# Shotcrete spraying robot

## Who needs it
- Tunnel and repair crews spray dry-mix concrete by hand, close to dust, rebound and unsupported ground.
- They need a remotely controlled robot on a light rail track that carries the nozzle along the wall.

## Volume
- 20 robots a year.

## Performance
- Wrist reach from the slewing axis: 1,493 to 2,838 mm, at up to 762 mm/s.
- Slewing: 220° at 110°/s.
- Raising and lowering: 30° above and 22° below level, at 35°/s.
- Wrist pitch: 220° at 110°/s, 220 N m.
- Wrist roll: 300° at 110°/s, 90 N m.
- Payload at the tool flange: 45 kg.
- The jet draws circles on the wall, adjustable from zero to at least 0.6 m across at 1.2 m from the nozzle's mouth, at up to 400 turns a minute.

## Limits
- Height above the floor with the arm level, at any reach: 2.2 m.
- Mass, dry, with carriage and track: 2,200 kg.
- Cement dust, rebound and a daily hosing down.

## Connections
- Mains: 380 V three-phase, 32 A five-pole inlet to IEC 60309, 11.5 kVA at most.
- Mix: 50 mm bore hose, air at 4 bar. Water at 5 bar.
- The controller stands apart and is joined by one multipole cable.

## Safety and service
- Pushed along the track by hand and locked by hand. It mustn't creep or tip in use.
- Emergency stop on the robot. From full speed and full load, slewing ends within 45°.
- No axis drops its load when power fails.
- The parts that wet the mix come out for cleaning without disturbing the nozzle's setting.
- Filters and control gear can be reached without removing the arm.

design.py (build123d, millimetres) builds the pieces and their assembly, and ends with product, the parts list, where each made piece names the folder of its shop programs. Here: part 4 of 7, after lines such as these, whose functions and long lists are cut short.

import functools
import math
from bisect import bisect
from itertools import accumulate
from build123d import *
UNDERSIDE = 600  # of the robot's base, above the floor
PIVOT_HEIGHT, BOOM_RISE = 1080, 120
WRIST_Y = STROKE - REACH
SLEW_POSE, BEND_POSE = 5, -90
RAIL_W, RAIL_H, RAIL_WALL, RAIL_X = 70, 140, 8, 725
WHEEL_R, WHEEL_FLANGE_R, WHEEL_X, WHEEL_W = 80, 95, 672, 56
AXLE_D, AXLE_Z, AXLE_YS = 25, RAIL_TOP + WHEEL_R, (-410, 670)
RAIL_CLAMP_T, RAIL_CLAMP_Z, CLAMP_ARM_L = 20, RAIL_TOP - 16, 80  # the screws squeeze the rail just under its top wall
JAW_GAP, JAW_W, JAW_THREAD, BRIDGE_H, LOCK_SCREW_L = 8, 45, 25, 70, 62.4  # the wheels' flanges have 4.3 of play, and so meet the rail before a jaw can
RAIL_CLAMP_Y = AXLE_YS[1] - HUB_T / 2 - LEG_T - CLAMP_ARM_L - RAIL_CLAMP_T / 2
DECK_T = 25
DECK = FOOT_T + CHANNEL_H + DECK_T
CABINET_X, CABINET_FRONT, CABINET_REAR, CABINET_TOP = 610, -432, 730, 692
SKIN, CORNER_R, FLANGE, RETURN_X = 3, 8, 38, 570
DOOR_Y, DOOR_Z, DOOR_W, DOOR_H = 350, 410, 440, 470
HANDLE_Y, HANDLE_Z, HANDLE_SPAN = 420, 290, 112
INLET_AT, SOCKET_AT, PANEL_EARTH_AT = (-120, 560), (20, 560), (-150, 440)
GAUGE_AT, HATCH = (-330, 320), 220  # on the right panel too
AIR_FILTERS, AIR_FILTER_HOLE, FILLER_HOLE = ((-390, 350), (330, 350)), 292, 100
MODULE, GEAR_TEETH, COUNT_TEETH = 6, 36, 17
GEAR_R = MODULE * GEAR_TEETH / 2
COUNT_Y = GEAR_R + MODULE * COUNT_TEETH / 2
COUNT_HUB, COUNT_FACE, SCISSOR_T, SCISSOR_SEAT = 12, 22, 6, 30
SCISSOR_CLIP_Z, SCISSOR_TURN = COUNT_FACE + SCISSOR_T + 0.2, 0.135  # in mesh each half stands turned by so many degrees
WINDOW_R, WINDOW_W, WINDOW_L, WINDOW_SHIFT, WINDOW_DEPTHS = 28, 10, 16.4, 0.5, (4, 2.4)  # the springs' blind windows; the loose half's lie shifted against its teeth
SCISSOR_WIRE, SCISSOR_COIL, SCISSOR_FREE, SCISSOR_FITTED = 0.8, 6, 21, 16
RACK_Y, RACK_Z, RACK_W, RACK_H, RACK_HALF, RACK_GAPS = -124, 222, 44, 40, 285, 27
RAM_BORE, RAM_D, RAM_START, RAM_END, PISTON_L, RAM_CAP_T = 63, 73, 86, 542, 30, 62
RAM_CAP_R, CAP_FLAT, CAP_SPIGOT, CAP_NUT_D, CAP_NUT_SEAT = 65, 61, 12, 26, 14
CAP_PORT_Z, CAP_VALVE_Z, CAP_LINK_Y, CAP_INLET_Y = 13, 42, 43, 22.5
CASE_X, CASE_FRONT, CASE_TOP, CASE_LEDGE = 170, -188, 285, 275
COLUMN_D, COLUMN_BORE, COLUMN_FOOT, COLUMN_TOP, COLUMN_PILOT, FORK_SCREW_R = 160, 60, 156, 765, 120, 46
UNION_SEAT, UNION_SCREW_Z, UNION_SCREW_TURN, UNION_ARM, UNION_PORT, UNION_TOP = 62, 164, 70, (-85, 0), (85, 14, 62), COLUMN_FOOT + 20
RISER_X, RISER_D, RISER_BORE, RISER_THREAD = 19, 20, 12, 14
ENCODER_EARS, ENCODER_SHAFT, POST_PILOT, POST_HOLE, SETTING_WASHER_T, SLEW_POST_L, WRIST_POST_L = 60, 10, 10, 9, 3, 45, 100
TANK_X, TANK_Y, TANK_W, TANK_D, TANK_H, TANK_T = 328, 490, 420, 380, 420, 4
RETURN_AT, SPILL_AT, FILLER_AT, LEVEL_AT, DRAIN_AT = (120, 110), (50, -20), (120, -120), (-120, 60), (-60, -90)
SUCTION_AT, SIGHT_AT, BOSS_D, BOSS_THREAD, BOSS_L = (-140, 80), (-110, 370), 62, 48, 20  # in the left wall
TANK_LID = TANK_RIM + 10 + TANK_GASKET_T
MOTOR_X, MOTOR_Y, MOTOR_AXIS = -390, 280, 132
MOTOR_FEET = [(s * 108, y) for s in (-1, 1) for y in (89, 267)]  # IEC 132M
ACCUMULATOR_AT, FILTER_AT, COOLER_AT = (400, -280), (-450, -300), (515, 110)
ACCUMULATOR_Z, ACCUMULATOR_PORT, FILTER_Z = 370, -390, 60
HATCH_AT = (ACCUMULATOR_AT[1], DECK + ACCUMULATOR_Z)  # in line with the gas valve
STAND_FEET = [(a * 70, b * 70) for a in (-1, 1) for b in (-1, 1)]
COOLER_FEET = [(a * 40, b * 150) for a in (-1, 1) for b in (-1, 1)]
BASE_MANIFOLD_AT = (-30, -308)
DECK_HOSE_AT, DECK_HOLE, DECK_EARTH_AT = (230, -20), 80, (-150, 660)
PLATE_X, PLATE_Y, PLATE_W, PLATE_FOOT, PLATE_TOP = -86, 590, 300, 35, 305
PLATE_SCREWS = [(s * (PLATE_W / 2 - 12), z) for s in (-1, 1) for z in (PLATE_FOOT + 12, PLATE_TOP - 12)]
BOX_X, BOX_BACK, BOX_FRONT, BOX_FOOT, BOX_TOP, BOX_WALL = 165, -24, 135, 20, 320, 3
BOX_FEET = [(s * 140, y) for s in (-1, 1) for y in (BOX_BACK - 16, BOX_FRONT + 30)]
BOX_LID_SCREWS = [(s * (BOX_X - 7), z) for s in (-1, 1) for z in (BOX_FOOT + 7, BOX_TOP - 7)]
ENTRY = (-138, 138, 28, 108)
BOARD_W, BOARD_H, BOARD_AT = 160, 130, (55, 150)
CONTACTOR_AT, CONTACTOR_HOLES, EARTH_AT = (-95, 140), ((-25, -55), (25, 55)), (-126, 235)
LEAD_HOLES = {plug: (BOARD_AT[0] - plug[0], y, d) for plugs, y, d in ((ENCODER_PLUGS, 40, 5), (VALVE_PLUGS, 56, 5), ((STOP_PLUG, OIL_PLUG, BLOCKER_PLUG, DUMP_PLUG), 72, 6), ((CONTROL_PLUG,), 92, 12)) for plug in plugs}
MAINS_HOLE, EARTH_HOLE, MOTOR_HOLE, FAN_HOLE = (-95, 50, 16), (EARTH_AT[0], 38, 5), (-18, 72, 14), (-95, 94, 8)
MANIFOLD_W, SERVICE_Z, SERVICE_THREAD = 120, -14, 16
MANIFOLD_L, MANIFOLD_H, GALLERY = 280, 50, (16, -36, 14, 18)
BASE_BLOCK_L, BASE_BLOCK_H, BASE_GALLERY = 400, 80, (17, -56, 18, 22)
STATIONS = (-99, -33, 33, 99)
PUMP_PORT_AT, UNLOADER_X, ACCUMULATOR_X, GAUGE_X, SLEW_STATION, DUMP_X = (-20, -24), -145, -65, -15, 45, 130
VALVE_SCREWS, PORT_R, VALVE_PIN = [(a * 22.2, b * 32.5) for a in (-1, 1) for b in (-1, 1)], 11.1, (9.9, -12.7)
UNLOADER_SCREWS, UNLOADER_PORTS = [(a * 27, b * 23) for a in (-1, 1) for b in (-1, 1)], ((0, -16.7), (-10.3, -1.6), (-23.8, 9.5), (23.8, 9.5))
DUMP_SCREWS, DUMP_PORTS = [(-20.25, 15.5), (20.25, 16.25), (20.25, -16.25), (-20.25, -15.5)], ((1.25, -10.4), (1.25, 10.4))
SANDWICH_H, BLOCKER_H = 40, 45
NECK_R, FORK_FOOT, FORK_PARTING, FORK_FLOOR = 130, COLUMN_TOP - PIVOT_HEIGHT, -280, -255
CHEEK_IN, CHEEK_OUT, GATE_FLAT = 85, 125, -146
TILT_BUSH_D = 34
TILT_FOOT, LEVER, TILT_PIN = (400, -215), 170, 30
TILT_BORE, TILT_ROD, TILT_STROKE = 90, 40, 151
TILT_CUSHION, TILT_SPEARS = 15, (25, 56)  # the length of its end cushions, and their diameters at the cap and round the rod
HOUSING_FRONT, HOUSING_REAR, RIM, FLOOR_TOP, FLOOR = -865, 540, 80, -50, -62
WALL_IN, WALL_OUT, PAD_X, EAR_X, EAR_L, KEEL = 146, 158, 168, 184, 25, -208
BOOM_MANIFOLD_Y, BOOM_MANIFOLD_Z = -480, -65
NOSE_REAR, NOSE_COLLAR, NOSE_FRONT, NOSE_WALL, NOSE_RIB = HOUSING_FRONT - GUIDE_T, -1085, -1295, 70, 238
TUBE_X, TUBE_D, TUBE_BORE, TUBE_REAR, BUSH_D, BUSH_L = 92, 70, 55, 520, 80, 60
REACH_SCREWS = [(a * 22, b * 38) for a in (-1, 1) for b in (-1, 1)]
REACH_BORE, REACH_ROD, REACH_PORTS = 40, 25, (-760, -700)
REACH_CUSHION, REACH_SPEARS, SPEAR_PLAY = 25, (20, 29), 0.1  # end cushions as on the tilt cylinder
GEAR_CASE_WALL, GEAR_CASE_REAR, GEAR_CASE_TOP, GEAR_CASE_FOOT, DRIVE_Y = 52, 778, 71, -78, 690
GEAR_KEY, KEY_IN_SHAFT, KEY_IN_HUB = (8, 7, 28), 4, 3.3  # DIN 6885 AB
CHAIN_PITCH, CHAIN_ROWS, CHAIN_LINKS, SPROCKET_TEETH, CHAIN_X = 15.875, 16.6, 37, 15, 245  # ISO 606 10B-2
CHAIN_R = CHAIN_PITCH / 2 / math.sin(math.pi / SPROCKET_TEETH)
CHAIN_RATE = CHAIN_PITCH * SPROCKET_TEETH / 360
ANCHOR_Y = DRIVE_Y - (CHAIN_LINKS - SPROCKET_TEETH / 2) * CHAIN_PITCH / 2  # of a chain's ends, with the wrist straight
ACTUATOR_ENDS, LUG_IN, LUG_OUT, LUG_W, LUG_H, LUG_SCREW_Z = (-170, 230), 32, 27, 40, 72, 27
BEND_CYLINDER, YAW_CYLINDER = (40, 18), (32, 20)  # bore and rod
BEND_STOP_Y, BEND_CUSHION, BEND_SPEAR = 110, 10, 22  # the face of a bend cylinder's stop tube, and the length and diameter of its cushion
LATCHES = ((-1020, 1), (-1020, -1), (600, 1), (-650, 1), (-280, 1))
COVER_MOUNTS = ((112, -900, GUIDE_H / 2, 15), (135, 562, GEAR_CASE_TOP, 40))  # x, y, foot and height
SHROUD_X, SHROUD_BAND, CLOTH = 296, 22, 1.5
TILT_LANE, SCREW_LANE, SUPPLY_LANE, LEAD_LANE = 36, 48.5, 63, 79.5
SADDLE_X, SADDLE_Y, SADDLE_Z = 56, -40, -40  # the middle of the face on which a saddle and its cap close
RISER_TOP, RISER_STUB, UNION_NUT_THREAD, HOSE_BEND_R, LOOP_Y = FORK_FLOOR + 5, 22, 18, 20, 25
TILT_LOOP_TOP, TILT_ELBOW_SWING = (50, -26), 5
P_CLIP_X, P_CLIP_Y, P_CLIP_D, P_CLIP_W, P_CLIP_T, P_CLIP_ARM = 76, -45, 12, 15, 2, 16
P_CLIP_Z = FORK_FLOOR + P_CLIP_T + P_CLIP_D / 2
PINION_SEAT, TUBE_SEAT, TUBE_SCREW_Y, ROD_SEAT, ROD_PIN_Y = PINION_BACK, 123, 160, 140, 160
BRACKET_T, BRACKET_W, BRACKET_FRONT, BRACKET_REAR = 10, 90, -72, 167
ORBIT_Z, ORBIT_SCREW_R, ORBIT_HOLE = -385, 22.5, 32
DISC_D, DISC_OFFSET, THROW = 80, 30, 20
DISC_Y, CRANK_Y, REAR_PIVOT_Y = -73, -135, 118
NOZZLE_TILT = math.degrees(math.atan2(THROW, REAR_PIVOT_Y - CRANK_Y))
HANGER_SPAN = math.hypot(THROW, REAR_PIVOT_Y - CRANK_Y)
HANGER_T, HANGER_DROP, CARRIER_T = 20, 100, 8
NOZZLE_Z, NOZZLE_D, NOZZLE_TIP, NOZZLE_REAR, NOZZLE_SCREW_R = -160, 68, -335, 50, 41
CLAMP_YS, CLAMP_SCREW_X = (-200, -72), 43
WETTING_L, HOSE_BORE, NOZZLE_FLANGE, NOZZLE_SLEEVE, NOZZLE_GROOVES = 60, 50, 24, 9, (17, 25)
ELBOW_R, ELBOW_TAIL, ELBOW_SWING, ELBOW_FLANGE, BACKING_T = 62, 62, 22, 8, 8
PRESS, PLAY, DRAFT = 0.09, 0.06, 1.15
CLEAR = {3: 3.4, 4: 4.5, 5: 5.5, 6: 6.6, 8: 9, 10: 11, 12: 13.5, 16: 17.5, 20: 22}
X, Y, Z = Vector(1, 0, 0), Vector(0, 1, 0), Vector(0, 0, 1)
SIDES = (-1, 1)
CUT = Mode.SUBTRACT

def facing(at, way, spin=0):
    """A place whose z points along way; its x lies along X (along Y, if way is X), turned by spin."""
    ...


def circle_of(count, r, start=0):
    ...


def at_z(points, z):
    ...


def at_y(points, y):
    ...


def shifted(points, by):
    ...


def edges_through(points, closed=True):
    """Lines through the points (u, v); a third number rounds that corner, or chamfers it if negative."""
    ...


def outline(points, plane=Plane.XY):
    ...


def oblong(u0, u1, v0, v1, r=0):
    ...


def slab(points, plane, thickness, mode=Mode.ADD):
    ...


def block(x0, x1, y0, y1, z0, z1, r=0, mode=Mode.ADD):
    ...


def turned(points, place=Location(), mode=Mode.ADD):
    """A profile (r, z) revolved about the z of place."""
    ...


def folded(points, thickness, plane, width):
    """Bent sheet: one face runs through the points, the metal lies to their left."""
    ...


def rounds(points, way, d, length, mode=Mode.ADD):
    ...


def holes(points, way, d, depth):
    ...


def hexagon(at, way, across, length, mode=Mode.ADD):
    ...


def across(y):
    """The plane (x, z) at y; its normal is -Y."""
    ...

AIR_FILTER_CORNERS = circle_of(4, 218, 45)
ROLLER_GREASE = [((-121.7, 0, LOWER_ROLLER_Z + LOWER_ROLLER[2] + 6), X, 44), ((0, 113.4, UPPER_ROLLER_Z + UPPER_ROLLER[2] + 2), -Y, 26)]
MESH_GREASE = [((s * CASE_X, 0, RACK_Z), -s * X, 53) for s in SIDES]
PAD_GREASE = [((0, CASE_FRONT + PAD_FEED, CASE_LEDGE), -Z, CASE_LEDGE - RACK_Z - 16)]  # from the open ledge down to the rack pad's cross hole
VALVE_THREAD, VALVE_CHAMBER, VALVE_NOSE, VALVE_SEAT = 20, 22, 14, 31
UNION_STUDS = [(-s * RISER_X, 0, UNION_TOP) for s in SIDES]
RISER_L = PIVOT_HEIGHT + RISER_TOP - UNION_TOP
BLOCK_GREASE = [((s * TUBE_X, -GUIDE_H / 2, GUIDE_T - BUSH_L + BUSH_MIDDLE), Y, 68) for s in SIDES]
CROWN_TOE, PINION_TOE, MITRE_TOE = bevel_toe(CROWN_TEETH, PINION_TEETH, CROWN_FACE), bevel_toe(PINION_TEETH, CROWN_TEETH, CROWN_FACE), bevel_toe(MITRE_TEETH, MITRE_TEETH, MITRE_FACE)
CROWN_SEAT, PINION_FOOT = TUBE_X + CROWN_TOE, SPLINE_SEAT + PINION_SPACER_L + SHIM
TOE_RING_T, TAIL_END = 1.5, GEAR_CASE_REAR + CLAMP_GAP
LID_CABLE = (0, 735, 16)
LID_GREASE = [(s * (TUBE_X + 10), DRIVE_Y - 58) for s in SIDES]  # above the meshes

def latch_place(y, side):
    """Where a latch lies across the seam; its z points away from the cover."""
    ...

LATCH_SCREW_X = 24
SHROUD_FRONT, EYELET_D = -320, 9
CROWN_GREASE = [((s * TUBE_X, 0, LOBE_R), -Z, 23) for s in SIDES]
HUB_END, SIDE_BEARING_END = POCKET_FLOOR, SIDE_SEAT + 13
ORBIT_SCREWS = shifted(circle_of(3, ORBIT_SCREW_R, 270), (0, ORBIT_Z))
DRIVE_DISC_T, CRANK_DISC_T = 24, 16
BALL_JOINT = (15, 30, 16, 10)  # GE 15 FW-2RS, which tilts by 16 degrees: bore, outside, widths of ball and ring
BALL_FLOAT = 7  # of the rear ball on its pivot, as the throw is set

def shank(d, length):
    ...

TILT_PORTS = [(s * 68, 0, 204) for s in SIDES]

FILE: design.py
def make_tilt_barrel():
    """Its origin is its trunnion, its z the rod. At each end a spear shuts the port, and the oil leaves by a needle; these and their check valves are left undrawn"""
    cap, piston = 8, 30
    head = cap + piston + TILT_STROKE
    with BuildPart() as p:
        turned([(0, -26), (TILT_BORE / 2 + 6, -26, -4), (TILT_BORE / 2 + 6, 208, -3), (0, 208)])
        rounds([(3 - CHEEK_IN, 0, 0)], X, 50, 2 * CHEEK_IN - 6)
        block(-79, 79, -18, 18, 160, 204, 4)
        holes(TILT_PORTS, -Z, SERVICE_THREAD, 13)
        holes([(0, 0, cap)], Z, TILT_BORE, head - cap)
        holes([(0, 0, cap)], -Z, TILT_SPEARS[0] + SPEAR_PLAY, TILT_CUSHION + 0.5)
        turned(oblong(TILT_ROD / 2 + 3, TILT_SPEARS[1] / 2, head - TILT_CUSHION, head))
        holes([(0, 0, head)], Z, TILT_ROD + PLAY, 20)
        for s in SIDES:
            holes([(s * 51.9, 0, 0)], s * X, TILT_BUSH_D, 32)
    return p.part


def make_tilt_rod():
    """Its origin is its clevis pin."""
    with BuildPart() as p:
        turned([(0, -331), (TILT_BORE / 2 - 0.05, -331), (TILT_BORE / 2 - 0.05, -301), (TILT_ROD / 2, -301), (TILT_ROD / 2, -100), (0, -100)])
        rounds([(0, 0, -331)], -Z, TILT_SPEARS[0], TILT_CUSHION)
        turned(oblong(TILT_ROD / 2, (TILT_SPEARS[1] + SPEAR_PLAY) / 2, -301.5 - TILT_CUSHION, -301), mode=CUT)
        slab([(-28, -111, -6), (28, -111, -6), (28, 28, 28), (-28, 28, 28)], Plane.YZ.offset(-45), 90)
        block(-24, 24, -30, 30, -85, 30, mode=CUT)
        holes([(-45, 0, 0)], X, TILT_PIN, 90)
    return p.part


REACH_HEAD = NOSE_FRONT + NOSE_WALL


def make_reach_barrel():
    """In the boom's coordinates; a pipe under it leads from its load-holding valve to both ends."""
    with BuildPart() as p:
        rounds([(0, REACH_HEAD, 0)], Y, REACH_BORE + 10, 250 - REACH_HEAD)
        rounds([(0, REACH_HEAD, 0)], -Y, 44, 20)
        slab(oblong(-34, 34, -50, 50, 12), across(REACH_HEAD + 40), 40)
        rounds([(0, REACH_HEAD, -30)], Y, 12, 240 - REACH_HEAD)
        block(-30, 30, REACH_PORTS[0] - 25, REACH_PORTS[1] + 25, -46, -12, 3)
        holes([(0, -1150, 0)], Y, REACH_BORE, 1382)
        turned(oblong(REACH_SPEARS[0] / 2 - 3, REACH_SPEARS[0] / 2, 0, REACH_CUSHION), facing((0, 232, 0), -Y))
        holes([(0, -1150, 0)], -Y, REACH_SPEARS[1] + SPEAR_PLAY, REACH_CUSHION + 0.5)
        holes([(0, REACH_HEAD - 20, 0)], Y, REACH_ROD + PLAY, 100)
        holes(at_y(REACH_SCREWS, REACH_HEAD), Y, 10, 26)
    return p.part


def make_reach_rod():
    with BuildPart() as p:
        turned([(0, WRIST_Y + ROD_SEAT), (REACH_ROD / 2, WRIST_Y + ROD_SEAT, -1), (REACH_ROD / 2, 200), (REACH_BORE / 2 - 0.05, 200), (REACH_BORE / 2 - 0.05, 230), (0, 230)], facing((0, 0, 0), Y))
        holes([(0, 230, 0)], -Y, REACH_SPEARS[0] + SPEAR_PLAY, REACH_CUSHION + 0.5)
        rounds([(0, 200, 0)], -Y, REACH_SPEARS[1], REACH_CUSHION)
        holes([(0, WRIST_Y + ROD_PIN_Y, -20)], Z, 10, 40)
    return p.part


WRIST_PORT_Y, PULL_PISTON_Y = ACTUATOR_ENDS[0] - LUG_W / 2 - 12, -421


def pull_barrel(bore, rod):
    """Its y is the boom's, its x runs outward; a pipe leads from the port at its front end to the rod's side."""
    front, rear = ACTUATOR_ENDS
    with BuildPart() as p:
        for y in ACTUATOR_ENDS:
            block(-LUG_IN, LUG_OUT, y - LUG_W / 2, y + LUG_W / 2, -LUG_H / 2, LUG_H / 2)
        rounds([(0, front, 0)], Y, bore + 10, rear - front)
        rounds([(-7 - bore / 2, front, 0)], Y, 8, rear - front)
        rounds([(0, WRIST_PORT_Y, 0)], Y, 24, 12)
        holes([(0, WRIST_PORT_Y, 0)], Y, 12, 14)
        holes([(0, front - 2, 0)], Y, bore, rear - front - 16)
        holes([(0, front, 0)], Y, rod + PLAY, rear - front + LUG_W / 2)
        holes([(-LUG_IN, y, s * LUG_SCREW_Z) for y in ACTUATOR_ENDS for s in SIDES], X, CLEAR[10], LUG_IN + LUG_OUT)
    return p.part


def pull_rod(bore, rod):
    """Its origin is the pin hole of its chain anchor."""
    with BuildPart() as p:
        turned([(0, -451), (bore / 2 - 0.05, -451), (bore / 2 - 0.05, PULL_PISTON_Y), (rod / 2, PULL_PISTON_Y), (rod / 2, -12, -1), (0, -12)], facing((0, 0, 0), Y))
        slab([(-14, -7), (7, -7, 7), (7, 7, 7), (-14, 7)], Plane.YZ.offset(-CHAIN_ROWS / 2 - 4.5), CHAIN_ROWS + 9)
        block(4.5 - CHAIN_ROWS / 2, CHAIN_ROWS / 2 - 4.5, -8, 8, -8, 8, mode=CUT)
        holes([(-15, 0, 0)], X, 5.1, 30)
    return p.part


def make_wrist_barrel():
    """The stop tube in its rod end is the bend's stop; its cushion works as the tilt cylinder's do."""
    bore, rod = BEND_CYLINDER
    with BuildPart() as p:
        add(pull_barrel(bore, rod))
        turned(oblong((rod + PLAY) / 2, bore / 2, BEND_STOP_Y, ACTUATOR_ENDS[1]), facing((0, 0, 0), Y))
        holes([(0, BEND_STOP_Y, 0)], Y, BEND_SPEAR + SPEAR_PLAY, BEND_CUSHION + 0.5)
    return p.part


def make_wrist_rod():
    with BuildPart() as p:
        add(pull_rod(*BEND_CYLINDER))
        rounds([(0, PULL_PISTON_Y, 0)], Y, BEND_SPEAR, BEND_CUSHION)
    return p.part


LOCK_L, LOCK_PORTS, LOCK_PORT_Z = 40, (-10, -30), -66


def make_lock_valve():
    """Bolted straight on the ports of two opposed cylinders, it seals both until the servo valve feeds one."""
    with BuildPart() as p:
        block(-15, 15, -LOCK_L, 0, -54, 54, 3)
        rounds([(0, y, LOCK_PORT_Z) for y in LOCK_PORTS], Z, 12, 12)
        rounds([(15, -LOCK_L / 2, s * 14) for s in SIDES], X, 20, 14)
        holes([(0, 0, s * CHAIN_R) for s in SIDES], -Y, 12.5, LOCK_L)
    return p.part


def make_banjo_bolt():
    with BuildPart() as p:
        turned([*shank(12, LOCK_L + 10), (6, 0), (0, 0)])
        hexagon((0, 0, 0), Z, 17, 6)
        holes([(0, 0, -LOCK_L - 10)], Z, 6, 34)
        holes([(-6, 0, -LOCK_L / 2)], X, 4, 12)
    return p.part


VALVE_H, UNLOADER_H, DUMP_H = 40, 51, 42


def servo_foot(height):
    """On an ISO 10372-04-04 face, with its locating pin."""
    block(-29, 29, -40, 40, 0, height, 3)
    rounds([(*VALVE_PIN, 0)], -Z, 2.4, 2.5)
    holes(at_z(VALVE_SCREWS, 0), Z, CLEAR[8], height)


def make_servo_valve():
    with BuildPart() as p:
        servo_foot(VALVE_H)
        block(-25, 25, -24, 24, VALVE_H, VALVE_H + 30, 8)
        rounds([(0, 24, 52)], Y, 18, 14)
    return p.part


def make_cross_relief():
    """Lies under the slew's servo valve; its two cartridges let either ram blow off into the other."""
    with BuildPart() as p:
        servo_foot(SANDWICH_H)
        rounds([(0, -62, SANDWICH_H / 2)], Y, 22, 124)
        holes([(*VALVE_PIN, SANDWICH_H)], -Z, 3.5, 4)
    return p.part


BLOCKER_SOCKET = (-55, 0, 58)


def make_blocking_valve():
    """Lies between the slew's servo valve and its cross relief. Without current its two poppets shut both rams in, wherever the servo valve's spool stands."""
    with BuildPart() as p:
        servo_foot(BLOCKER_H)
        turned([(0, 29), (18, 29), (18, 78, -2), (11, 78), (11, 88, -1), (0, 88)], facing((0, 0, BLOCKER_H / 2), -X))
        block(BLOCKER_SOCKET[0] - 14, BLOCKER_SOCKET[0] + 14, -14, 14, 30, BLOCKER_SOCKET[2], 3)
        holes([(*VALVE_PIN, BLOCKER_H)], -Z, 3.5, 4)
    return p.part


def make_cushion_valve():
    """A screw-in cartridge. Its spring is vented, so that the port's pressure doesn't add to its setting; its check valve fills the cushion as the ram leaves."""
    nose = VALVE_NOSE / 2 - 0.02
    with BuildPart() as p:
        turned([(0, 1 - VALVE_SEAT), (nose, 1 - VALVE_SEAT, -0.6), (nose, -10), (VALVE_THREAD / 2, -10), (VALVE_THREAD / 2, 0), (11, 0), (11, 42, -1), (5, 42), (5, 52, -1), (0, 52)])
        hexagon((0, 0, 0), Z, 24, 12)
    return p.part


def make_unloading_valve():
    with BuildPart() as p:
        block(-48, 48, -35, 35, 0, UNLOADER_H, 3)
        turned([(0, UNLOADER_H), (19, UNLOADER_H), (19, 90, -2), (7, 90), (7, 112, -1), (0, 112)])
        hexagon((48, 0, 26), X, 27, 10)
        holes(at_z(UNLOADER_SCREWS, 0), Z, CLEAR[6], UNLOADER_H)
    return p.part


def make_relief_valve():
    """A sandwich under the dump valve."""
    with BuildPart() as p:
        block(-33, 33, -23, 23, 0, SANDWICH_H, 2)
        turned([(0, 33), (13, 33), (13, 70, -1), (6, 70), (6, 88, -1), (0, 88)], facing((0, 0, SANDWICH_H / 2), X))
        holes(at_z(DUMP_SCREWS, 0), Z, CLEAR[5], SANDWICH_H)
    return p.part


DUMP_SOCKET = (62, 0, 76)


def make_dump_valve():
    with BuildPart() as p:
        block(-33, 33, -23, 23, 0, DUMP_H, 2)
        turned([(0, 33), (20, 33), (20, 88, -2), (12, 88), (12, 100, -1), (0, 100)], facing((0, 0, DUMP_H / 2), X))
        block(DUMP_SOCKET[0] - 14, DUMP_SOCKET[0] + 14, -14, 14, 30, DUMP_SOCKET[2], 3)
        holes(at_z(DUMP_SCREWS, 0), Z, CLEAR[5], DUMP_H)
    return p.part


GAUGE_TAIL = 34


def make_gauge():
    """It is read from outside; its z = 0 is the panel's face."""
    with BuildPart() as p:
        turned([(0, -GAUGE_TAIL), (6, -GAUGE_TAIL), (6, -16), (11, -16), (11, 0), (31.5, 0, -2), (31.5, 26), (28.5, 26), (28.5, 24), (0, 24)])
    return p.part


UNION_FOOT, UNION_HEAD, UNION_STUD_L = 40, DECK - DECK_T - 7, 12


def make_union_body():
    """A rubber-bushed arm keeps it from turning."""
    x, y, z = UNION_PORT
    with BuildPart() as p:
        turned(oblong(COLUMN_BORE / 2 + 0.02, 50, UNION_FOOT, UNION_HEAD, -1))
        block(38, x - 15, -26, 26, z - 14, z + 14, 3)
        rounds([(x, s * y, z) for s in SIDES], -X, 20, 15)
        block(UNION_ARM[0], -44, -11, 11, UNION_HEAD - 10, UNION_HEAD - 4)
        rounds([(*UNION_ARM, UNION_HEAD - 10)], Z, 24, 17)
        holes([(*UNION_ARM, UNION_HEAD - 10)], Z, CLEAR[8], 17)
    return p.part


def make_union_stem():
    """Turns with the column; two riser pipes screw on its studs, and the leads pass through its bore."""
    r, spigot = (COLUMN_BORE - PLAY) / 2, (UNION_SEAT - PLAY) / 2
    with BuildPart() as p:
        turned([(10, UNION_FOOT - 4, 2), (35, UNION_FOOT - 4), (35, UNION_FOOT - 0.1), (r, UNION_FOOT - 0.1), (r, UNION_HEAD + 0.1), (35, UNION_HEAD + 0.1), (35, COLUMN_FOOT),
                (spigot, COLUMN_FOOT), (spigot, UNION_TOP, -1), (10, UNION_TOP)])
        rounds(UNION_STUDS, Z, SERVICE_THREAD, UNION_STUD_L)
    return p.part


def nipple(d, bore, length):
    """A straight hose fitting; its thread points to -z."""
    with BuildPart() as p:
        rounds([(0, 0, -10)], Z, d, 10 + length)
        hexagon((0, 0, 0), Z, d + 5, 8)
        holes([(0, 0, -10)], Z, bore, 10 + length)
    return p.part


NIPPLE_L, BEND_OUT, BEND_ASIDE, TANK_BEND_OUT, TANK_BEND_ASIDE, STRAINER_L = 22, 20, 26, 38, 45, 45


def bent_nipple(d, bore, out, aside):
    """A hose elbow that swivels on its nipple; its tail points to +x."""
    with BuildPart() as p:
        add(nipple(d, bore, out + d / 2 + 1))
        rounds([(0, 0, out + d / 2)], Z, d, 2)
        rounds([(0, 0, out)], X, d - 2, aside)
        holes([(0, 0, out)], X, bore - 0.5, aside)
        holes([(0, 0, 0)], Z, bore, out + d / 2)
    return p.part


def make_riser_elbow():
    """Its thread points to -z, its stub to +x: ISO 8434-1, 12 L."""
    with BuildPart() as p:
        add(nipple(SERVICE_THREAD, 10, BEND_OUT))
        block(-10, 10, -10, 10, BEND_OUT - 10, BEND_OUT + 10, 3)
        rounds([(0, 0, BEND_OUT)], X, UNION_NUT_THREAD, RISER_STUB)
        holes([(0, 0, 0)], Z, 10, BEND_OUT + 6)
        holes([(0, 0, BEND_OUT)], X, 9.5, RISER_STUB)
    return p.part


HOSE_BEND_OUT = SUPPLY_LANE - RISER_X - RISER_STUB


def make_hose_bend():
    """A hose end whose union nut seats at z = 0; it leaves along +z and turns to +x."""
    path = Plane.XZ * Wire(edges_through([(0, 0), (0, HOSE_BEND_OUT, HOSE_BEND_R), (LOOP_Y, HOSE_BEND_OUT)], False))
    with BuildPart() as p:
        sweep(Face(Wire.make_circle(7), [Wire.make_circle(5)]), path)
        hexagon((0, 0, -10), Z, 22, 11.5)
        holes([(0, 0, -10)], Z, UNION_NUT_THREAD, 10)
        holes([(0, 0, 0)], Z, 10, 1.5)
    return p.part


def make_p_clip():
    """Its origin is under its screw, its loop lies toward +x. Band and lining are drawn as one"""
    loop = [(P_CLIP_ARM, -P_CLIP_W / 2, P_CLIP_Z - FORK_FLOOR)]
    with BuildPart() as p:
        block(-P_CLIP_W / 2, P_CLIP_ARM - 3, -P_CLIP_W / 2, P_CLIP_W / 2, 0, P_CLIP_T)
        rounds(loop, Y, P_CLIP_D + 2 * P_CLIP_T, P_CLIP_W)
        holes(loop, Y, P_CLIP_D, P_CLIP_W)
        holes([(0, 0, 0)], Z, CLEAR[6], P_CLIP_T)
    return p.part


def port_plug(d):
    with BuildPart() as p:
        turned([(0, -10), (d / 2, -10, -0.6), (d / 2, 0), (d / 2 + 2.5, 0), (d / 2 + 2.5, 4, -0.6), (0, 4)])
        hexagon((0, 0, 4), -Z, d / 2, 6, CUT)
    return p.part


def make_return_pipe():
    with BuildPart() as p:
        add(bent_nipple(33, 22, TANK_BEND_OUT, TANK_BEND_ASIDE))
        turned(oblong(11, 14, -370, -10))
    return p.part


def make_tank_boss():
    """Its z = 0 is its outer face."""
    with BuildPart() as p:
        turned([(BOSS_THREAD / 2, -BOSS_L), (BOSS_D / 2 - 3, -BOSS_L), (BOSS_D / 2 - 3, TANK_T - BOSS_L), (BOSS_D / 2, TANK_T - BOSS_L), (BOSS_D / 2, 0, -1), (BOSS_THREAD / 2, 0)])
    return p.part


def make_strainer():
    r = BOSS_THREAD / 2
    with BuildPart() as p:
        turned([(0, -170), (22, -170), (22, -16), (r, -16), (r, STRAINER_L), (0, STRAINER_L)])
        hexagon((0, 0, 0), Z, 55, 12)
        holes([(0, 0, STRAINER_L)], -Z, 38, STRAINER_L + 168)
    return p.part


def make_sight_glass():
    with BuildPart() as p:
        rounds([(0, 0, 0)], -Z, BOSS_THREAD, 14)
        hexagon((0, 0, 0), Z, 55, 10)
        holes([(0, 0, 10)], -Z, 36, 4)
    return p.part


LEVEL_HEAD = 40


def make_level_switch():
    with BuildPart() as p:
        turned([(0, -200), (14, -200, 5), (14, -165, 5), (4, -165), (4, -10), (16.5, -10), (16.5, 0), (18, 0), (18, LEVEL_HEAD, 3), (0, LEVEL_HEAD)])
        hexagon((0, 0, 0), Z, 41, 10)
    return p.part


def make_breather():
    with BuildPart() as p:
        turned([(0, -10), (16.5, -10), (16.5, 0), (22, 0), (22, 14), (38, 14), (38, 52, 10), (0, 52)])
    return p.part


def make_pump_motor():
    """IEC 132M B34, flange FT215; its origin is under the shaft's shoulder, the shaft points to -y."""
    with BuildPart() as p:
        turned([(0, 0), (125, 0), (125, 20), (108, 20), (108, 330), (126, 330), (126, 415, 30), (0, 415)], facing((0, 0, MOTOR_AXIS), Y))
        fins = [outline(oblong(100, 126, -2.5, 2.5), across(320)).rotate(Axis.Y, 15 * k).moved(Pos(0, 0, MOTOR_AXIS)) for k in (*range(-1, 2), *range(11, 17), *range(20, 23))]
        extrude(fins, amount=290, dir=-Y)
        block(-128, 128, 65, 291, 0, 16)
        block(-75, 75, 80, 276, 16, 60)
        block(-55, 55, 50, 170, 225, 305, 8)
        holes(at_z(MOTOR_FEET, 0), Z, 12, 16)
        holes(at_y(PUMP_SCREWS, 0), Y, 12, 18)
    return p.part


PUMP_SCREWS = shifted(circle_of(4, 215 / 2, 45), (0, MOTOR_AXIS))
PUMP_INLET, PUMP_INLET_WAY = (0, -170, MOTOR_AXIS + 118), X.rotate(Axis.Z, 35)
PUMP_OUTLET, PUMP_RELIEF_H, PUMP_RELIEF_TAIL = (0, -225, MOTOR_AXIS + 70), 60, 22
OUTLET_SCREWS = [(a * 23.8, b * 11.1) for a in SIDES for b in SIDES]  # ISO 6162-1, DN 19: four M10


def make_pump():
    """With its bell housing, coupling and suction elbow."""
    with BuildPart() as p:
        turned([(0, 0), (125, 0), (125, 14), (95, 14), (76, 110), (84, 110), (84, 124), (62, 124), (62, 255, 14), (0, 255)], facing((0, 0, MOTOR_AXIS), -Y))
        rounds([(0, PUMP_INLET[1], MOTOR_AXIS)], Z, 54, PUMP_INLET[2] + 28 - MOTOR_AXIS)
        rounds([PUMP_INLET], PUMP_INLET_WAY, 48, 60)
        block(-33, 33, PUMP_OUTLET[1] - 22, PUMP_OUTLET[1] + 22, MOTOR_AXIS, PUMP_OUTLET[2], 6)
        holes(at_z(shifted(OUTLET_SCREWS, PUMP_OUTLET), PUMP_OUTLET[2]), -Z, 10, 23)
        holes(at_y(PUMP_SCREWS, 0), -Y, CLEAR[12], 14)
    return p.part


def make_pump_relief():
    """Flanged on the pump's outlet, ahead of the filter. The oil runs up through it; it spills toward +x."""
    with BuildPart() as p:
        block(-33, 33, -22, 22, 0, PUMP_RELIEF_H, 4)
        rounds([(0, 0, PUMP_RELIEF_H)], Z, 25, PUMP_RELIEF_TAIL)
        rounds([(33, 0, PUMP_RELIEF_H / 2)], X, 25, PUMP_RELIEF_TAIL)
        turned([(0, 22), (15, 22), (15, 62, -1), (6, 62), (6, 80, -1), (0, 80)], facing((0, 0, PUMP_RELIEF_H / 2), -Y))
        holes(at_z(OUTLET_SCREWS, 0), Z, CLEAR[10], PUMP_RELIEF_H)
    return p.part


def stand():
    block(-88, 88, -88, 88, 0, 10, 10)
    holes(at_z(STAND_FEET, 0), Z, CLEAR[10], 10)


ACCUMULATOR_R, ACCUMULATOR_L = 114.5, 568


ACCUMULATOR_BANDS, BAND_LUG = (-200, 0), 14
BAND_SCREWS = [(x, -BAND_LUG, ACCUMULATOR_Z + ACCUMULATOR_R + 15) for x in ACCUMULATOR_BANDS]

def make_accumulator_stand():
    top = ACCUMULATOR_Z + ACCUMULATOR_R
    with BuildPart() as p:
        stand()
        block(-30, 30, -20, 20, 10, ACCUMULATOR_Z - ACCUMULATOR_R - 10)
        block(ACCUMULATOR_BANDS[0] - 15, 30, -20, 20, ACCUMULATOR_Z - ACCUMULATOR_R - 32, ACCUMULATOR_Z - ACCUMULATOR_R - 1)
        for x in ACCUMULATOR_BANDS:
            turned(oblong(ACCUMULATOR_R, ACCUMULATOR_R + 3, x - 15, x + 15), facing((0, 0, ACCUMULATOR_Z), X))
            block(x - 15, x + 15, -BAND_LUG, BAND_LUG, top + 1, top + 25)
            block(x - 15, x + 15, -2, 2, top - 1, top + 25, mode=CUT)
        holes(BAND_SCREWS, Y, CLEAR[8], BAND_LUG)
        holes(BAND_SCREWS, Y, 8, 2 * BAND_LUG)
    return p.part


def make_accumulator():
    """Its z runs from its oil port to its gas valve."""
    r, end = ACCUMULATOR_R, ACCUMULATOR_L - 45
    with BuildPart() as p:
        turned([(0, 0), (13, 0), (13, 22), (34, 22, -2), (34, 90), (r, 90, 78), (r, end, 95), (14, end), (14, ACCUMULATOR_L, -2), (0, ACCUMULATOR_L)])
    return p.part


def make_filter():
    with BuildPart() as p:
        stand()
        block(-50, 50, -45, 45, 10, 85, 10)
        turned([(0, 85), (42, 85), (42, 300, 20), (12, 300), (12, 318), (0, 318)])
        rounds([(-86, 0, FILTER_Z)], X, 26, 158)
        rounds([(-72, 0, FILTER_Z)], Z, 25, 40)
        turned([(0, 45), (11, 45), (11, 65), (5, 65), (5, 72, 2), (0, 72)], facing((0, 0, FILTER_Z), -Y))  # the clogging indicator
    return p.part


COOLER_FACE, SPONGE_W, SPONGE_T = 85, 20, 10


def make_cooler():
    with BuildPart() as p:
        block(-55, 55, -165, 165, 0, 6)
        block(-25, 25, -130, 130, 6, 50)
        block(10, COOLER_FACE, -135, 135, 50, 350)
        turned([(0, -10), (125, -10), (112, 45), (55, 45), (55, 110, 12), (0, 110)], facing((0, 0, 200), -X))
        rounds([(45, s * 100, 350) for s in SIDES], Z, 26, 22)
        holes(at_z(COOLER_FEET, 0), Z, CLEAR[10], 6)
        for k in range(13):
            block(COOLER_FACE - 5, COOLER_FACE, -115, 115, 75 + 20 * k, 85 + 20 * k, mode=CUT)
    return p.part


def make_cooler_seal():
    """Squeezed from 10 to 7 between cooler and panel, it leads all the fan's air out."""
    panel = CABINET_X - SKIN - COOLER_AT[0]
    with BuildPart() as p:
        block(panel - SPONGE_T, panel, -135, 135, 50, 350)
        block(panel - SPONGE_T, panel, -135 + SPONGE_W, 135 - SPONGE_W, 50 + SPONGE_W, 350 - SPONGE_W, mode=CUT)
    return p.part


# ---- Bought electrics and cabinet fittings
def make_switch_box():
    """Its back is at -y; it stands on two rails."""
    inside, floor, roof = BOX_X - BOX_WALL, BOX_FOOT + BOX_WALL, BOX_TOP - BOX_WALL
    with BuildPart() as p:
        block(-BOX_X, BOX_X, BOX_BACK, BOX_FRONT, BOX_FOOT, BOX_TOP)
        block(-inside, inside, BOX_BACK + BOX_WALL, BOX_FRONT, floor, roof, mode=CUT)
        block(*ENTRY, roof, BOX_TOP, 8, CUT)
        for x, _ in BOX_FEET[::2]:
            block(x - 15, x + 15, BOX_FEET[0][1] - 14, BOX_FEET[1][1] + 14, 0, 6, 4)
            block(x - 15, x + 15, BOX_BACK, BOX_FRONT, 6, BOX_FOOT)
        for x, z in BOX_LID_SCREWS:
            block(x - 7, x + 7, BOX_FRONT - 24, BOX_FRONT, z - 7, z + 7)
        rounds(at_y(PLATE_SCREWS, -SKIN), -Y, 16, -SKIN - BOX_BACK - BOX_WALL)
        holes(at_y(PLATE_SCREWS, -SKIN), -Y, 6, 14)
        holes(at_y(BOX_LID_SCREWS, BOX_FRONT), -Y, 4, 16)
        holes(at_z(BOX_FEET, 0), Z, CLEAR[8], 6)
    return p.part


BOX_LID_T = 14


def make_box_lid():
    """With its foamed-in gasket."""
    with BuildPart() as p:
        block(-BOX_X, BOX_X, BOX_FRONT, BOX_FRONT + BOX_LID_T, BOX_FOOT, BOX_TOP)
        block(14 - BOX_X, BOX_X - 14, BOX_FRONT, BOX_FRONT + BOX_LID_T - BOX_WALL, BOX_FOOT + 14, BOX_TOP - 14, mode=CUT)
        holes(at_y(BOX_LID_SCREWS, BOX_FRONT), Y, CLEAR[4], BOX_LID_T)
    return p.part


def make_entry_plate():
    """A rubber membrane grips each cable."""
    x0, x1, y0, y1 = ENTRY
    with BuildPart() as p:
        block(*ENTRY, BOX_TOP - BOX_WALL, BOX_TOP, 8)
        block(x0 - 6, x1 + 6, y0 - 6, y1 + 6, BOX_TOP, BOX_TOP + 5, 12)
        block(x0 - 1, x1 + 1, y0 - 1, y1 + 1, BOX_TOP - BOX_WALL - 3, BOX_TOP - BOX_WALL, 9)
        for x, y, d in (*LEAD_HOLES.values(), MAINS_HOLE, EARTH_HOLE, MOTOR_HOLE, FAN_HOLE):
            holes([(x, y, BOX_TOP + 5)], -Z, d, 11)
    return p.part


def make_air_filter():
    """A louvred frame with its mat, which comes out from the outside."""
    half = AIR_FILTER_HOLE / 2 - 0.5
    with BuildPart() as p:
        block(-162, 162, -162, 162, 0, 6, 6)
        block(-half, half, -half, half, -15, 0, 3)
        for k in range(14):
            block(-138, 138, 20 * k - 138, 20 * k - 122, -3, 6, mode=CUT)
        holes(at_z(AIR_FILTER_CORNERS, 0), Z, CLEAR[5], 6)
    return p.part


def make_filler_cap():
    r = FILLER_HOLE / 2
    with BuildPart() as p:
        turned([(0, 0), (r - 4, 0), (r - 4, -SKIN - 3), (r, -SKIN - 3), (r + 1, -SKIN), (r, -SKIN), (r, 0), (r + 6, 0), (r + 6, 2.5, 1), (0, 2.5)])
    return p.part


def cover_mount(height):
    with BuildPart() as p:
        turned([*shank(6, 12), (3, 0), (10, 0), (10, height), (3, height), (3, height - 9), (0, height - 9)])
    return p.part


def make_contactor():
    """With its overload relay; its back is z = 0."""
    with BuildPart() as p:
        block(-35, 35, -62, 62, 0, 8)
        block(-28, 28, -46, 46, 8, 85, 3)
        block(-20, 20, -20, 25, 85, 100)
        holes([(-x, z, 0) for x, z in CONTACTOR_HOLES], Z, CLEAR[5], 8)
    return p.part


def panel_socket(d, length):
    with BuildPart() as p:
        block(-40, 40, -40, 40, 0, 6, 6)
        turned([(0, -28), (28, -28), (28, 6), (d / 2, 6), (d / 2, length), (d / 2 - 3, length), (d / 2 - 3, 15), (0, 15)])
        rounds(at_z(circle_of(5, d / 4), 15), Z, 6, length - 25)
        holes(at_z(circle_of(4, 45, 45), 0), Z, CLEAR[5], 6)
    return p.part


def make_stop_button():
    with BuildPart() as p:
        turned([(0, -40), (9, -40), (9, -16), (11, -16), (11, 0), (15, 0), (15, 8), (9, 8), (9, 18), (20, 18), (20, 30, 8), (0, 30)])
    return p.part


def make_purge_fitting():
    """A bulkhead coupling for the air that blows the cabinet out."""
    with BuildPart() as p:
        turned([(5, -16), (11, -16), (11, 0), (14, 0), (14, 34), (10, 34), (10, 50), (13, 50), (13, 80), (5, 80)])
        hexagon((0, 0, 0), Z, 32, 14)
        hexagon((0, 0, 24), Z, 32, 14)
        holes([(0, 0, -16)], Z, 10, 96)
    return p.part


def make_blanking_plug():
    with BuildPart() as p:
        turned([(0, -8), (11, -8, -1), (11, 0), (17, 0), (17, 18, 4), (0, 18)])
    return p.part


def make_handle():
    half = HANDLE_SPAN / 2
    with BuildPart() as p:
        folded([(half + 5, 0), (half + 5, 22, 14), (-half - 5, 22, 14), (-half - 5, 0)], 10, Plane.YZ.offset(-5), 10)
        holes([(0, s * half, 0) for s in SIDES], Z, 5, 9)
    return p.part


def make_earth_lug():
    with BuildPart() as p:
        rounds([(0, 0, 0)], Z, 12, 1)
        block(0, 14, -3, 3, 0, 1)
        rounds([(11, 0, 3.2)], X, 6, 11)
        holes([(0, 0, 0)], Z, 6.4, 1)
    return p.part


def make_grommet():
    with BuildPart() as p:
        turned([(4, -3, 1), (LID_CABLE[2] / 2, -3), (9, -1), (9, 0), (LID_CABLE[2] / 2, 0), (LID_CABLE[2] / 2, SKIN), (11, SKIN), (11, SKIN + 2, 1), (4, SKIN + 2, 1)])
    return p.part


def make_deck_grommet():
    r = DECK_HOLE / 2
    with BuildPart() as p:
        turned([(r - 4, -DECK_T - 2, 2), (r, -DECK_T - 2), (r + 1, -DECK_T), (r, -DECK_T), (r, 0), (r + 6, 0), (r + 6, 3, 1), (r - 4, 3, 2)])
    return p.part


def make_eyelet():
    r = EYELET_D / 2 - 0.05
    with BuildPart() as p:
        turned([(r - 0.5, -CLOTH - 1), (8, -CLOTH - 1), (8, -CLOTH - 0.05), (r, -CLOTH - 0.05), (r, 0.05), (8, 0.05), (8, 1.2, 1), (r - 0.5, 1.2)])
    return p.part


def make_latch():
    with BuildPart() as p:
        block(-33, 33, -13, 13, 0, 2, 3)
        slab([(-17, 2), (17, 2), (17, 6), (30, 9), (30, 12), (2, 20, 4), (-17, 12)], across(8), 16)
        holes([(s * LATCH_SCREW_X, 0, 0) for s in SIDES], Z, 4.5, 2)
        holes([(s * LATCH_SCREW_X, 0, 2) for s in SIDES], Z, 9, 20)
    return p.part


def make_shackle():
    with BuildPart() as p:
        sweep(Face(Wire.make_circle(8)).moved(Pos(32, 0, 0)), Plane.XZ * Wire(edges_through([(32, 0), (32, -78, 32), (-32, -78, 32), (-32, 0)], False)))
        for s in SIDES:
            rounds([(s * 22, 0, 0)], s * X, 34, 20)
        holes([(-45, 0, 0)], X, 16, 45)
        holes([(0, 0, 0)], X, 16.5, 45)
    return p.part


def make_shackle_pin():
    with BuildPart() as p:
        turned([(0, -42), (8, -42, -1), (8, 42), (12, 42), (12, 54, 3), (0, 54)])
    return p.part


def make_grease_nipple():
    with BuildPart() as p:
        turned([(0, -9), (4, -9), (4, 0), (6, 0), (6, 8), (3, 8), (3, 18), (7, 18, 3), (7, 38, 5), (0, 38)])
    return p.part


def cone_nipple(d):
    """Its taper thread stands a little proud."""
    with BuildPart() as p:
        turned([(1, -5), (d / 2, -5, -0.5), (d / 2, 3.5), (2.2, 3.5), (2.2, 5.5), (3.25, 7), (2, 9), (1, 9)])
        hexagon((0, 0, 0.5), Z, d + 1, 3)
        holes([(0, 0, 0)], Z, 2, 4)
    return p.part


# ---- Bought parts of the nozzle
ORBIT_FACE, ORBIT_PORTS, ORBIT_PORT_X = BRACKET_FRONT + BRACKET_T, (12, 40), -86


def make_orbit_motor():
    """In the wrist's coordinates, with its two hose elbows."""
    with BuildPart() as p:
        turned([(8.05, -5), (15.75, -5), (15.75, 0), (32, 0, -1), (32, 117, -3), (0, 117), (0, 30), (11, 30), (11, 20), (8.05, 20)], facing((0, ORBIT_FACE, ORBIT_Z), Y))
        for y in ORBIT_PORTS:
            rounds([(-20, y, ORBIT_Z)], -X, 18, -ORBIT_PORT_X - 12)
            hexagon((-34, y, ORBIT_Z), -X, 22, 24)
            rounds([(ORBIT_PORT_X, y, ORBIT_Z + 5)], -Z, 15, 30)
        holes(at_y(ORBIT_SCREWS, ORBIT_FACE), Y, 5, 12)
    return p.part


def make_orbit_shaft():
    """Its z runs forward from the motor's face."""
    with BuildPart() as p:
        turned([(0, -29.9), (10.9, -29.9), (10.9, -20.1), (8, -20.1), (8, 33, -0.8), (0, 33)])
        block(0, 10, -2.5, 2.5, 13, 31)
    return p.part


def make_joint_ball():
    with BuildPart() as p:
        Sphere(12.5)
        Box(30, 30, BALL_JOINT[2], mode=Mode.INTERSECT)
        holes([(0, 0, -10)], Z, BALL_JOINT[0], 20)
    return p.part


def make_joint_ring():
    with BuildPart() as p:
        Cylinder(BALL_JOINT[1] / 2, BALL_JOINT[3])
        Sphere(12.54, mode=CUT)
    return p.part


CLAMP_H, CLAMP_PLATE_T = -NOZZLE_Z - HANGER_DROP - CARRIER_T, 6


def make_clamp_half():
    with BuildPart() as p:
        block(-55, 55, -22, 22, 0.5, CLAMP_H, 4)
        holes([(0, -22, 0)], Y, NOZZLE_D, 44)
        holes([(s * CLAMP_SCREW_X, 0, 0) for s in SIDES], Z, CLEAR[8], CLAMP_H)
    return p.part


def make_clamp_plate():
    with BuildPart() as p:
        block(-55, 55, -22, 22, 0, CLAMP_PLATE_T, 2)
        holes([(s * CLAMP_SCREW_X, 0, 0) for s in SIDES], Z, CLEAR[8], CLAMP_PLATE_T)
    return p.part


ELBOW_SCREWS = circle_of(3, NOZZLE_SCREW_R, 60)


def make_hose_elbow():
    """Its flange is z = 0; it leaves along +z and turns to +x. A band with a bolted lug clamps the hose."""
    path, tail = Plane.XZ * Wire(edges_through([(0, ELBOW_FLANGE), (0, 14 + ELBOW_R, ELBOW_R), (ELBOW_R + ELBOW_TAIL, 14 + ELBOW_R)], False)), facing((ELBOW_R, 0, 14 + ELBOW_R), X)
    with BuildPart() as p:
        turned(oblong(HOSE_BORE / 2, 50, 0, ELBOW_FLANGE))
        sweep(Face(Wire.make_circle(30), [Wire.make_circle(HOSE_BORE / 2)]).moved(Pos(0, 0, ELBOW_FLANGE)), path)
        turned(oblong(29, 41, ELBOW_TAIL - 36, ELBOW_TAIL, -1), tail)
        turned(oblong(40, 43.5, ELBOW_TAIL - 20, ELBOW_TAIL - 4), tail)
        block(ELBOW_R + ELBOW_TAIL - 20, ELBOW_R + ELBOW_TAIL - 4, -10, 10, ELBOW_R + 54, ELBOW_R + 70, 2)
        holes(at_z(ELBOW_SCREWS, 0), Z, CLEAR[6], ELBOW_FLANGE)
    return p.part


def make_water_valve():
    """Its thread points to -z, its spindle to +y, its inlet to +x."""
    with BuildPart() as p:
        rounds([(0, 0, -12)], Z, 12, 12)
        block(-14, 14, -14, 14, 0, 32, 4)
        rounds([(0, 0, 17)], X, 15, 40)
        holes([(0, 0, -12)], Z, 7, 32)
        holes([(0, 0, 17)], X, 6.5, 40)
        turned([(0, -7), (7.05, -7), (7.05, 7), (4.05, 7), (4.05, 14), (0, 14)], facing((0, 0, 17), Y), CUT)
    return p.part


def make_water_lever():
    """With its plug, which stands open."""
    with BuildPart() as p:
        turned([(0, -6.95), (7, -6.95), (7, 6.95), (4, 6.95), (4, 15), (11, 15), (11, 31, 3), (0, 31)], facing((0, 0, 17), Y))
        turned([(0, 0), (8, 0), (10, 112, 7), (0, 112)], facing((0, 23, 17), (math.sin(math.radians(20)), 0, math.cos(math.radians(20)))))
        holes([(0, 0, 17)], X, 6.5, 10)
        holes([(0, 0, 19)], -Z, 6, 10)
    return p.part


# ---- Where the links stand
FLOOR_FRAME = Location()
BASE = Pos(0, 0, UNDERSIDE)
TURRET = BASE * Rot(0, 0, SLEW_POSE)
FORK = TURRET * Pos(0, 0, PIVOT_HEIGHT)
BOOM = FORK * Pos(0, 0, BOOM_RISE)
WRIST = BOOM * Pos(0, WRIST_Y, 0)
CARRIER = WRIST * Pos(0, REAR_PIVOT_Y, ORBIT_Z) * Rot(-NOZZLE_TILT, 0, 0)
RACK = BASE * Pos(GEAR_R * math.radians(SLEW_POSE), RACK_Y, RACK_Z)
COUNTER = BASE * Pos(0, COUNT_Y, DECK + SLEW_POST_L + 5)
COUNT_SPIN = Rot(0, 0, 180 / COUNT_TEETH - 90 - SLEW_POSE * GEAR_TEETH / COUNT_TEETH + SCISSOR_TURN)
COUNT_PINION = COUNTER * Pos(0, 0, 3) * COUNT_SPIN
SCISSOR_SPRINGS = [COUNT_PINION * facing((s * WINDOW_R, s * WINDOW_L / 2, COUNT_FACE - WINDOW_DEPTHS[0] + SCISSOR_COIL / 2 + 0.2), -s * Y) for s in SIDES]
TILTER = FORK * facing((0, *TILT_FOOT), (0, -TILT_FOOT[0], -LEVER - TILT_FOOT[1]))
TANK = BASE * Pos(TANK_X, TANK_Y, DECK)
PUMP_SET = BASE * Pos(MOTOR_X, MOTOR_Y, DECK)
TANK_BOSSES = [TANK * facing((TANK_T - BOSS_L - TANK_W / 2, *at), -X) for at in (SUCTION_AT, SIGHT_AT)]
RETURN_PIPE, SPILL_PIPE = (TANK * Pos(*at, TANK_LID + 10) * Rot(0, 0, spin) for at, spin in ((RETURN_AT, -90), (SPILL_AT, 180)))
PUMP_RELIEF = PUMP_SET * Pos(PUMP_OUTLET)
ACCUMULATOR = BASE * Pos(*ACCUMULATOR_AT, DECK) * facing((ACCUMULATOR_PORT, 0, ACCUMULATOR_Z), X)
SWITCH_PLATE = BASE * Pos(PLATE_X, PLATE_Y, DECK) * Rot(0, 0, 180)
EARTHS = SWITCH_PLATE * facing(*at_y([EARTH_AT], 0), Y, -90), BASE * facing(*at_y([PANEL_EARTH_AT], CABINET_REAR - SKIN), -Y, 90), BASE * facing((*DECK_EARTH_AT, DECK), Z, 180)
BOARD = SWITCH_PLATE * facing((BOARD_AT[0], 8, BOARD_AT[1]), Y, 180)
CONTACTOR = SWITCH_PLATE * facing((CONTACTOR_AT[0], 0, CONTACTOR_AT[1]), Y, 180)
MANIFOLDS = BASE * Pos(*BASE_MANIFOLD_AT, DECK + BASE_BLOCK_H), BOOM * Pos(0, BOOM_MANIFOLD_Y, BOOM_MANIFOLD_Z - MANIFOLD_H) * Rot(180, 0, 0) * Rot(0, 0, 90)
DOOR = BASE * Plane((-CABINET_X - 2, DOOR_Y, DOOR_Z), x_dir=Y, z_dir=X).location
HATCH_SEAT, GAUGE = (BASE * facing((CABINET_X, *at), X) for at in (HATCH_AT, GAUGE_AT))
DISC_TURN = math.degrees(math.asin(THROW / 2 / DISC_OFFSET))
DRIVE_DISC = WRIST * facing((0, DISC_Y, ORBIT_Z), -Y, 180 + DISC_TURN)
CRANK_DISC = WRIST * facing((0, DISC_Y - DRIVE_DISC_T, ORBIT_Z + THROW), -Y, -DISC_TURN)
BALLS = WRIST * facing((0, CRANK_Y, ORBIT_Z + THROW), -Y), WRIST * facing((0, REAR_PIVOT_Y, ORBIT_Z), -Y)
BALL_CAPS = [ball * Pos(0, 0, BALL_JOINT[2] / 2 + gap) for ball, gap in zip(BALLS, (0, BALL_FLOAT))]
HANGERS = CARRIER * facing((0, -HANGER_SPAN, 0), -Y), CARRIER * facing((0, 0, 0), -Y)
WETTING = CARRIER * facing((0, NOZZLE_REAR + WETTING_L, NOZZLE_Z), -Y)
ELBOW = CARRIER * facing((0, NOZZLE_REAR + WETTING_L, NOZZLE_Z), Y, 90 - ELBOW_SWING)
WATER_VALVE = CARRIER * Plane((-50, NOZZLE_REAR + WETTING_L / 2, NOZZLE_Z), x_dir=-Z, z_dir=-X).location
ENCODERS = [COUNTER, BOOM * facing((PAD_X + 15, 0, -BOOM_RISE), -X), *(BOOM * facing((s * (PAD_X + WRIST_POST_L), DRIVE_Y, 0), -s * X, 90 - 90 * s) for s in SIDES)]
WHEELS = [facing((s * WHEEL_X, y, AXLE_Z), s * X) for y in AXLE_YS for s in SIDES]
LEGS = [Pos(0, y, 0) * Rot(0, 0, 90 - 90 * s) for y in AXLE_YS for s in SIDES]
RAIL_CLAMPS = [Pos(0, RAIL_CLAMP_Y, 0) * Rot(0, 0, 90 - 90 * s) for s in SIDES]
RAIL_SCREWS = [clamp * facing((RAIL_X + s * (RAIL_W / 2 + LOCK_SCREW_L), 0, RAIL_CLAMP_Z), s * X) for s in SIDES for clamp in RAIL_CLAMPS]
RAMS = [BASE * facing((0, RACK_Y, RACK_Z), s * X) for s in SIDES]
RAM_CAPS = [BASE * facing((s * (RAM_END + RAM_CAP_T), RACK_Y, RACK_Z), -s * X, 90 + 90 * s) for s in SIDES]
RAM_PORTS, CUSHION_VALVES = ([cap * facing((0, CAP_FLAT, z), Y) for cap in RAM_CAPS] for z in (CAP_PORT_Z, CAP_VALVE_Z))
PISTONS = [RACK * facing((s * RACK_HALF, 0, 0), s * X) for s in SIDES]
PIVOTS = [FORK * facing((0, 0, 0), s * X) for s in SIDES]
TRUNNIONS = [WRIST * facing((0, 0, 0), s * X) for s in SIDES]
TUBES = [WRIST * facing((s * TUBE_X, 0, 0), Y, 90 - 90 * s) for s in SIDES]
SPLINES = [BOOM * facing((s * TUBE_X, 0, 0), Y, 90 - 90 * s) for s in SIDES]
DRIVES = [BOOM * facing((0, DRIVE_Y, 0), s * X) for s in SIDES]
WRIST_PINIONS, DRIVE_PINIONS = ([frame * facing((s * TUBE_X, y, 0), way, 90 + 90 * s) for s in SIDES] for frame, y, way in ((WRIST, 0, -Y), (BOOM, DRIVE_Y, Y)))
MITRES = [WRIST * facing((0, 0, 0), -X), WRIST]
END_WASHERS = [*(drive * facing((0, 0, CROWN_SEAT), -Z) for drive in DRIVES), *(spline * Pos(0, 0, TAIL_END) for spline in SPLINES), *(mitre * Pos(0, 0, -MITRE_TOE) for mitre in MITRES)]
TRUNNION_WASHERS = [trunnion * Pos(0, 0, SIDE_BEARING_END) for trunnion in TRUNNIONS]
PADS = [BOOM * facing((0, 0, 0), s * X, 90 - 90 * s) for s in SIDES]
PULLS = [(BOOM * Pos(s * CHAIN_X, 0, t * CHAIN_R) * Rot(0, 90 - 90 * s, 0), ANCHOR_Y - t * CHAIN_RATE * BEND_POSE) for s in SIDES for t in SIDES]
LATCH_PLACES = [BOOM * latch_place(*latch) for latch in LATCHES]
LOCK_VALVES = [BOOM * Pos(s * CHAIN_X, WRIST_PORT_Y, 0) * Rot(0, 0, 90 - 90 * s) * Pos(0, (1 - s) * LOCK_L / 2, 0) for s in SIDES]
MOUNT_TOPS = [BOOM * Pos(s * x, y, foot + height) for x, y, foot, height in COVER_MOUNTS for s in SIDES]
BLOCKER = MANIFOLDS[0] * Pos(SLEW_STATION, 0, SANDWICH_H)
SERVO_VALVES = [BLOCKER * Pos(0, 0, BLOCKER_H), *(MANIFOLDS[1] * Pos(u, 0, 0) for u in STATIONS)]
UNLOADER, RELIEF = (MANIFOLDS[0] * Pos(x, 0, 0) for x in (UNLOADER_X, DUMP_X))
SLEW_PORTS = [MANIFOLDS[0] * facing((SLEW_STATION - s * PORT_R, s * MANIFOLD_W / 2, SERVICE_Z), s * Y, -90 * s) for s in SIDES]
RISER_PORTS = [TURRET * Pos(x, y, z + RISER_L) * Rot(0, 0, 90 + 90 * s) for s, (x, y, z) in zip(SIDES, UNION_STUDS)]
HOSE_BENDS = [FORK * facing((-s * (RISER_X + RISER_STUB), 0, RISER_TOP + BEND_OUT), -s * X) for s in SIDES]
TILT_ELBOWS = [TILTER * Pos(at) * Rot(0, 0, 90 + s * TILT_ELBOW_SWING) for s, at in zip(SIDES, TILT_PORTS)]
SADDLE_CAPS = [FORK * Pos(s * SADDLE_X, SADDLE_Y, SADDLE_Z) * Rot(0, 0, 90 - 90 * s) for s in SIDES]
P_CLIPS = [FORK * Pos(s * (P_CLIP_X - P_CLIP_ARM), P_CLIP_Y, FORK_FLOOR) * Rot(0, 0, 90 - 90 * s) for s in SIDES]
SERVICE_PORTS = [MANIFOLDS[1] * facing((u - s * PORT_R, s * MANIFOLD_W / 2, SERVICE_Z), s * Y) for u in STATIONS for s in SIDES]
BASE_PORTS, GALLERY_PORTS = ([frame * facing((s * length / 2, a * gallery[0], gallery[1]), s * X) for s in SIDES for a in SIDES]
                             for frame, length, gallery in zip(MANIFOLDS, (BASE_BLOCK_L, MANIFOLD_L), (BASE_GALLERY, GALLERY)))
PUMP_PORT = MANIFOLDS[0] * facing((-BASE_BLOCK_L / 2, *PUMP_PORT_AT), -X)
ACCUMULATOR_LINE, COOLER_LINE = (MANIFOLDS[0] * Pos(ACCUMULATOR_X, s * BASE_GALLERY[0], 0) for s in SIDES)
GAUGE_PORT = MANIFOLDS[0] * Pos(GAUGE_X, -BASE_GALLERY[0], 0) * Rot(0, 0, -90)
RACK_PAD, GUIDE_BLOCK, NOSE = BASE * facing((0, CASE_FRONT, RACK_Z), Y), BOOM * facing((0, HOUSING_FRONT, 0), -Y), BOOM * facing((0, 0, 0), -Y)
KEEPERS = [BOOM * Pos(s * TUBE_X, HOUSING_REAR, 0) * facing((0, 0, 0), -Y) for s in SIDES]
GREASE_POINTS = [frame * facing(at, -way) for frame, ways in ((BASE, MESH_GREASE + ROLLER_GREASE + PAD_GREASE), (GUIDE_BLOCK, BLOCK_GREASE),
                                                              (BOOM, [(at, -Z, SKIN) for at in at_z(LID_GREASE, GEAR_CASE_TOP + SKIN)]), (WRIST, CROWN_GREASE)) for at, way, _ in ways]


def up(z):
    return Pos(0, 0, z)


def places(frames, points, way=Z):
    """Each of the points in each of the frames, looking along way."""
    return [frame * facing(p, way) for frame in (frames if isinstance(frames, (list, tuple)) else [frames]) for p in points]


def along(frames, *heights):
    return [frame * up(z) for frame in frames for z in heights]


def cross_pins(frames, z, length):
    return places(frames, [(0, -length / 2, z)], Y)


def keys(frames, seat, start, way, count=2):
    """Where the keys lie in the slots that keyways cuts."""
    return [frame * Rot(0, 0, a) * Pos(seat / 2 - KEY_IN_SHAFT, 0, start) * Rot(90 - 90 * way, 0, 0) for frame in frames for a in (0, 180)[:count]]


def copies(spots, piece):
    return [spot * piece for spot in spots]
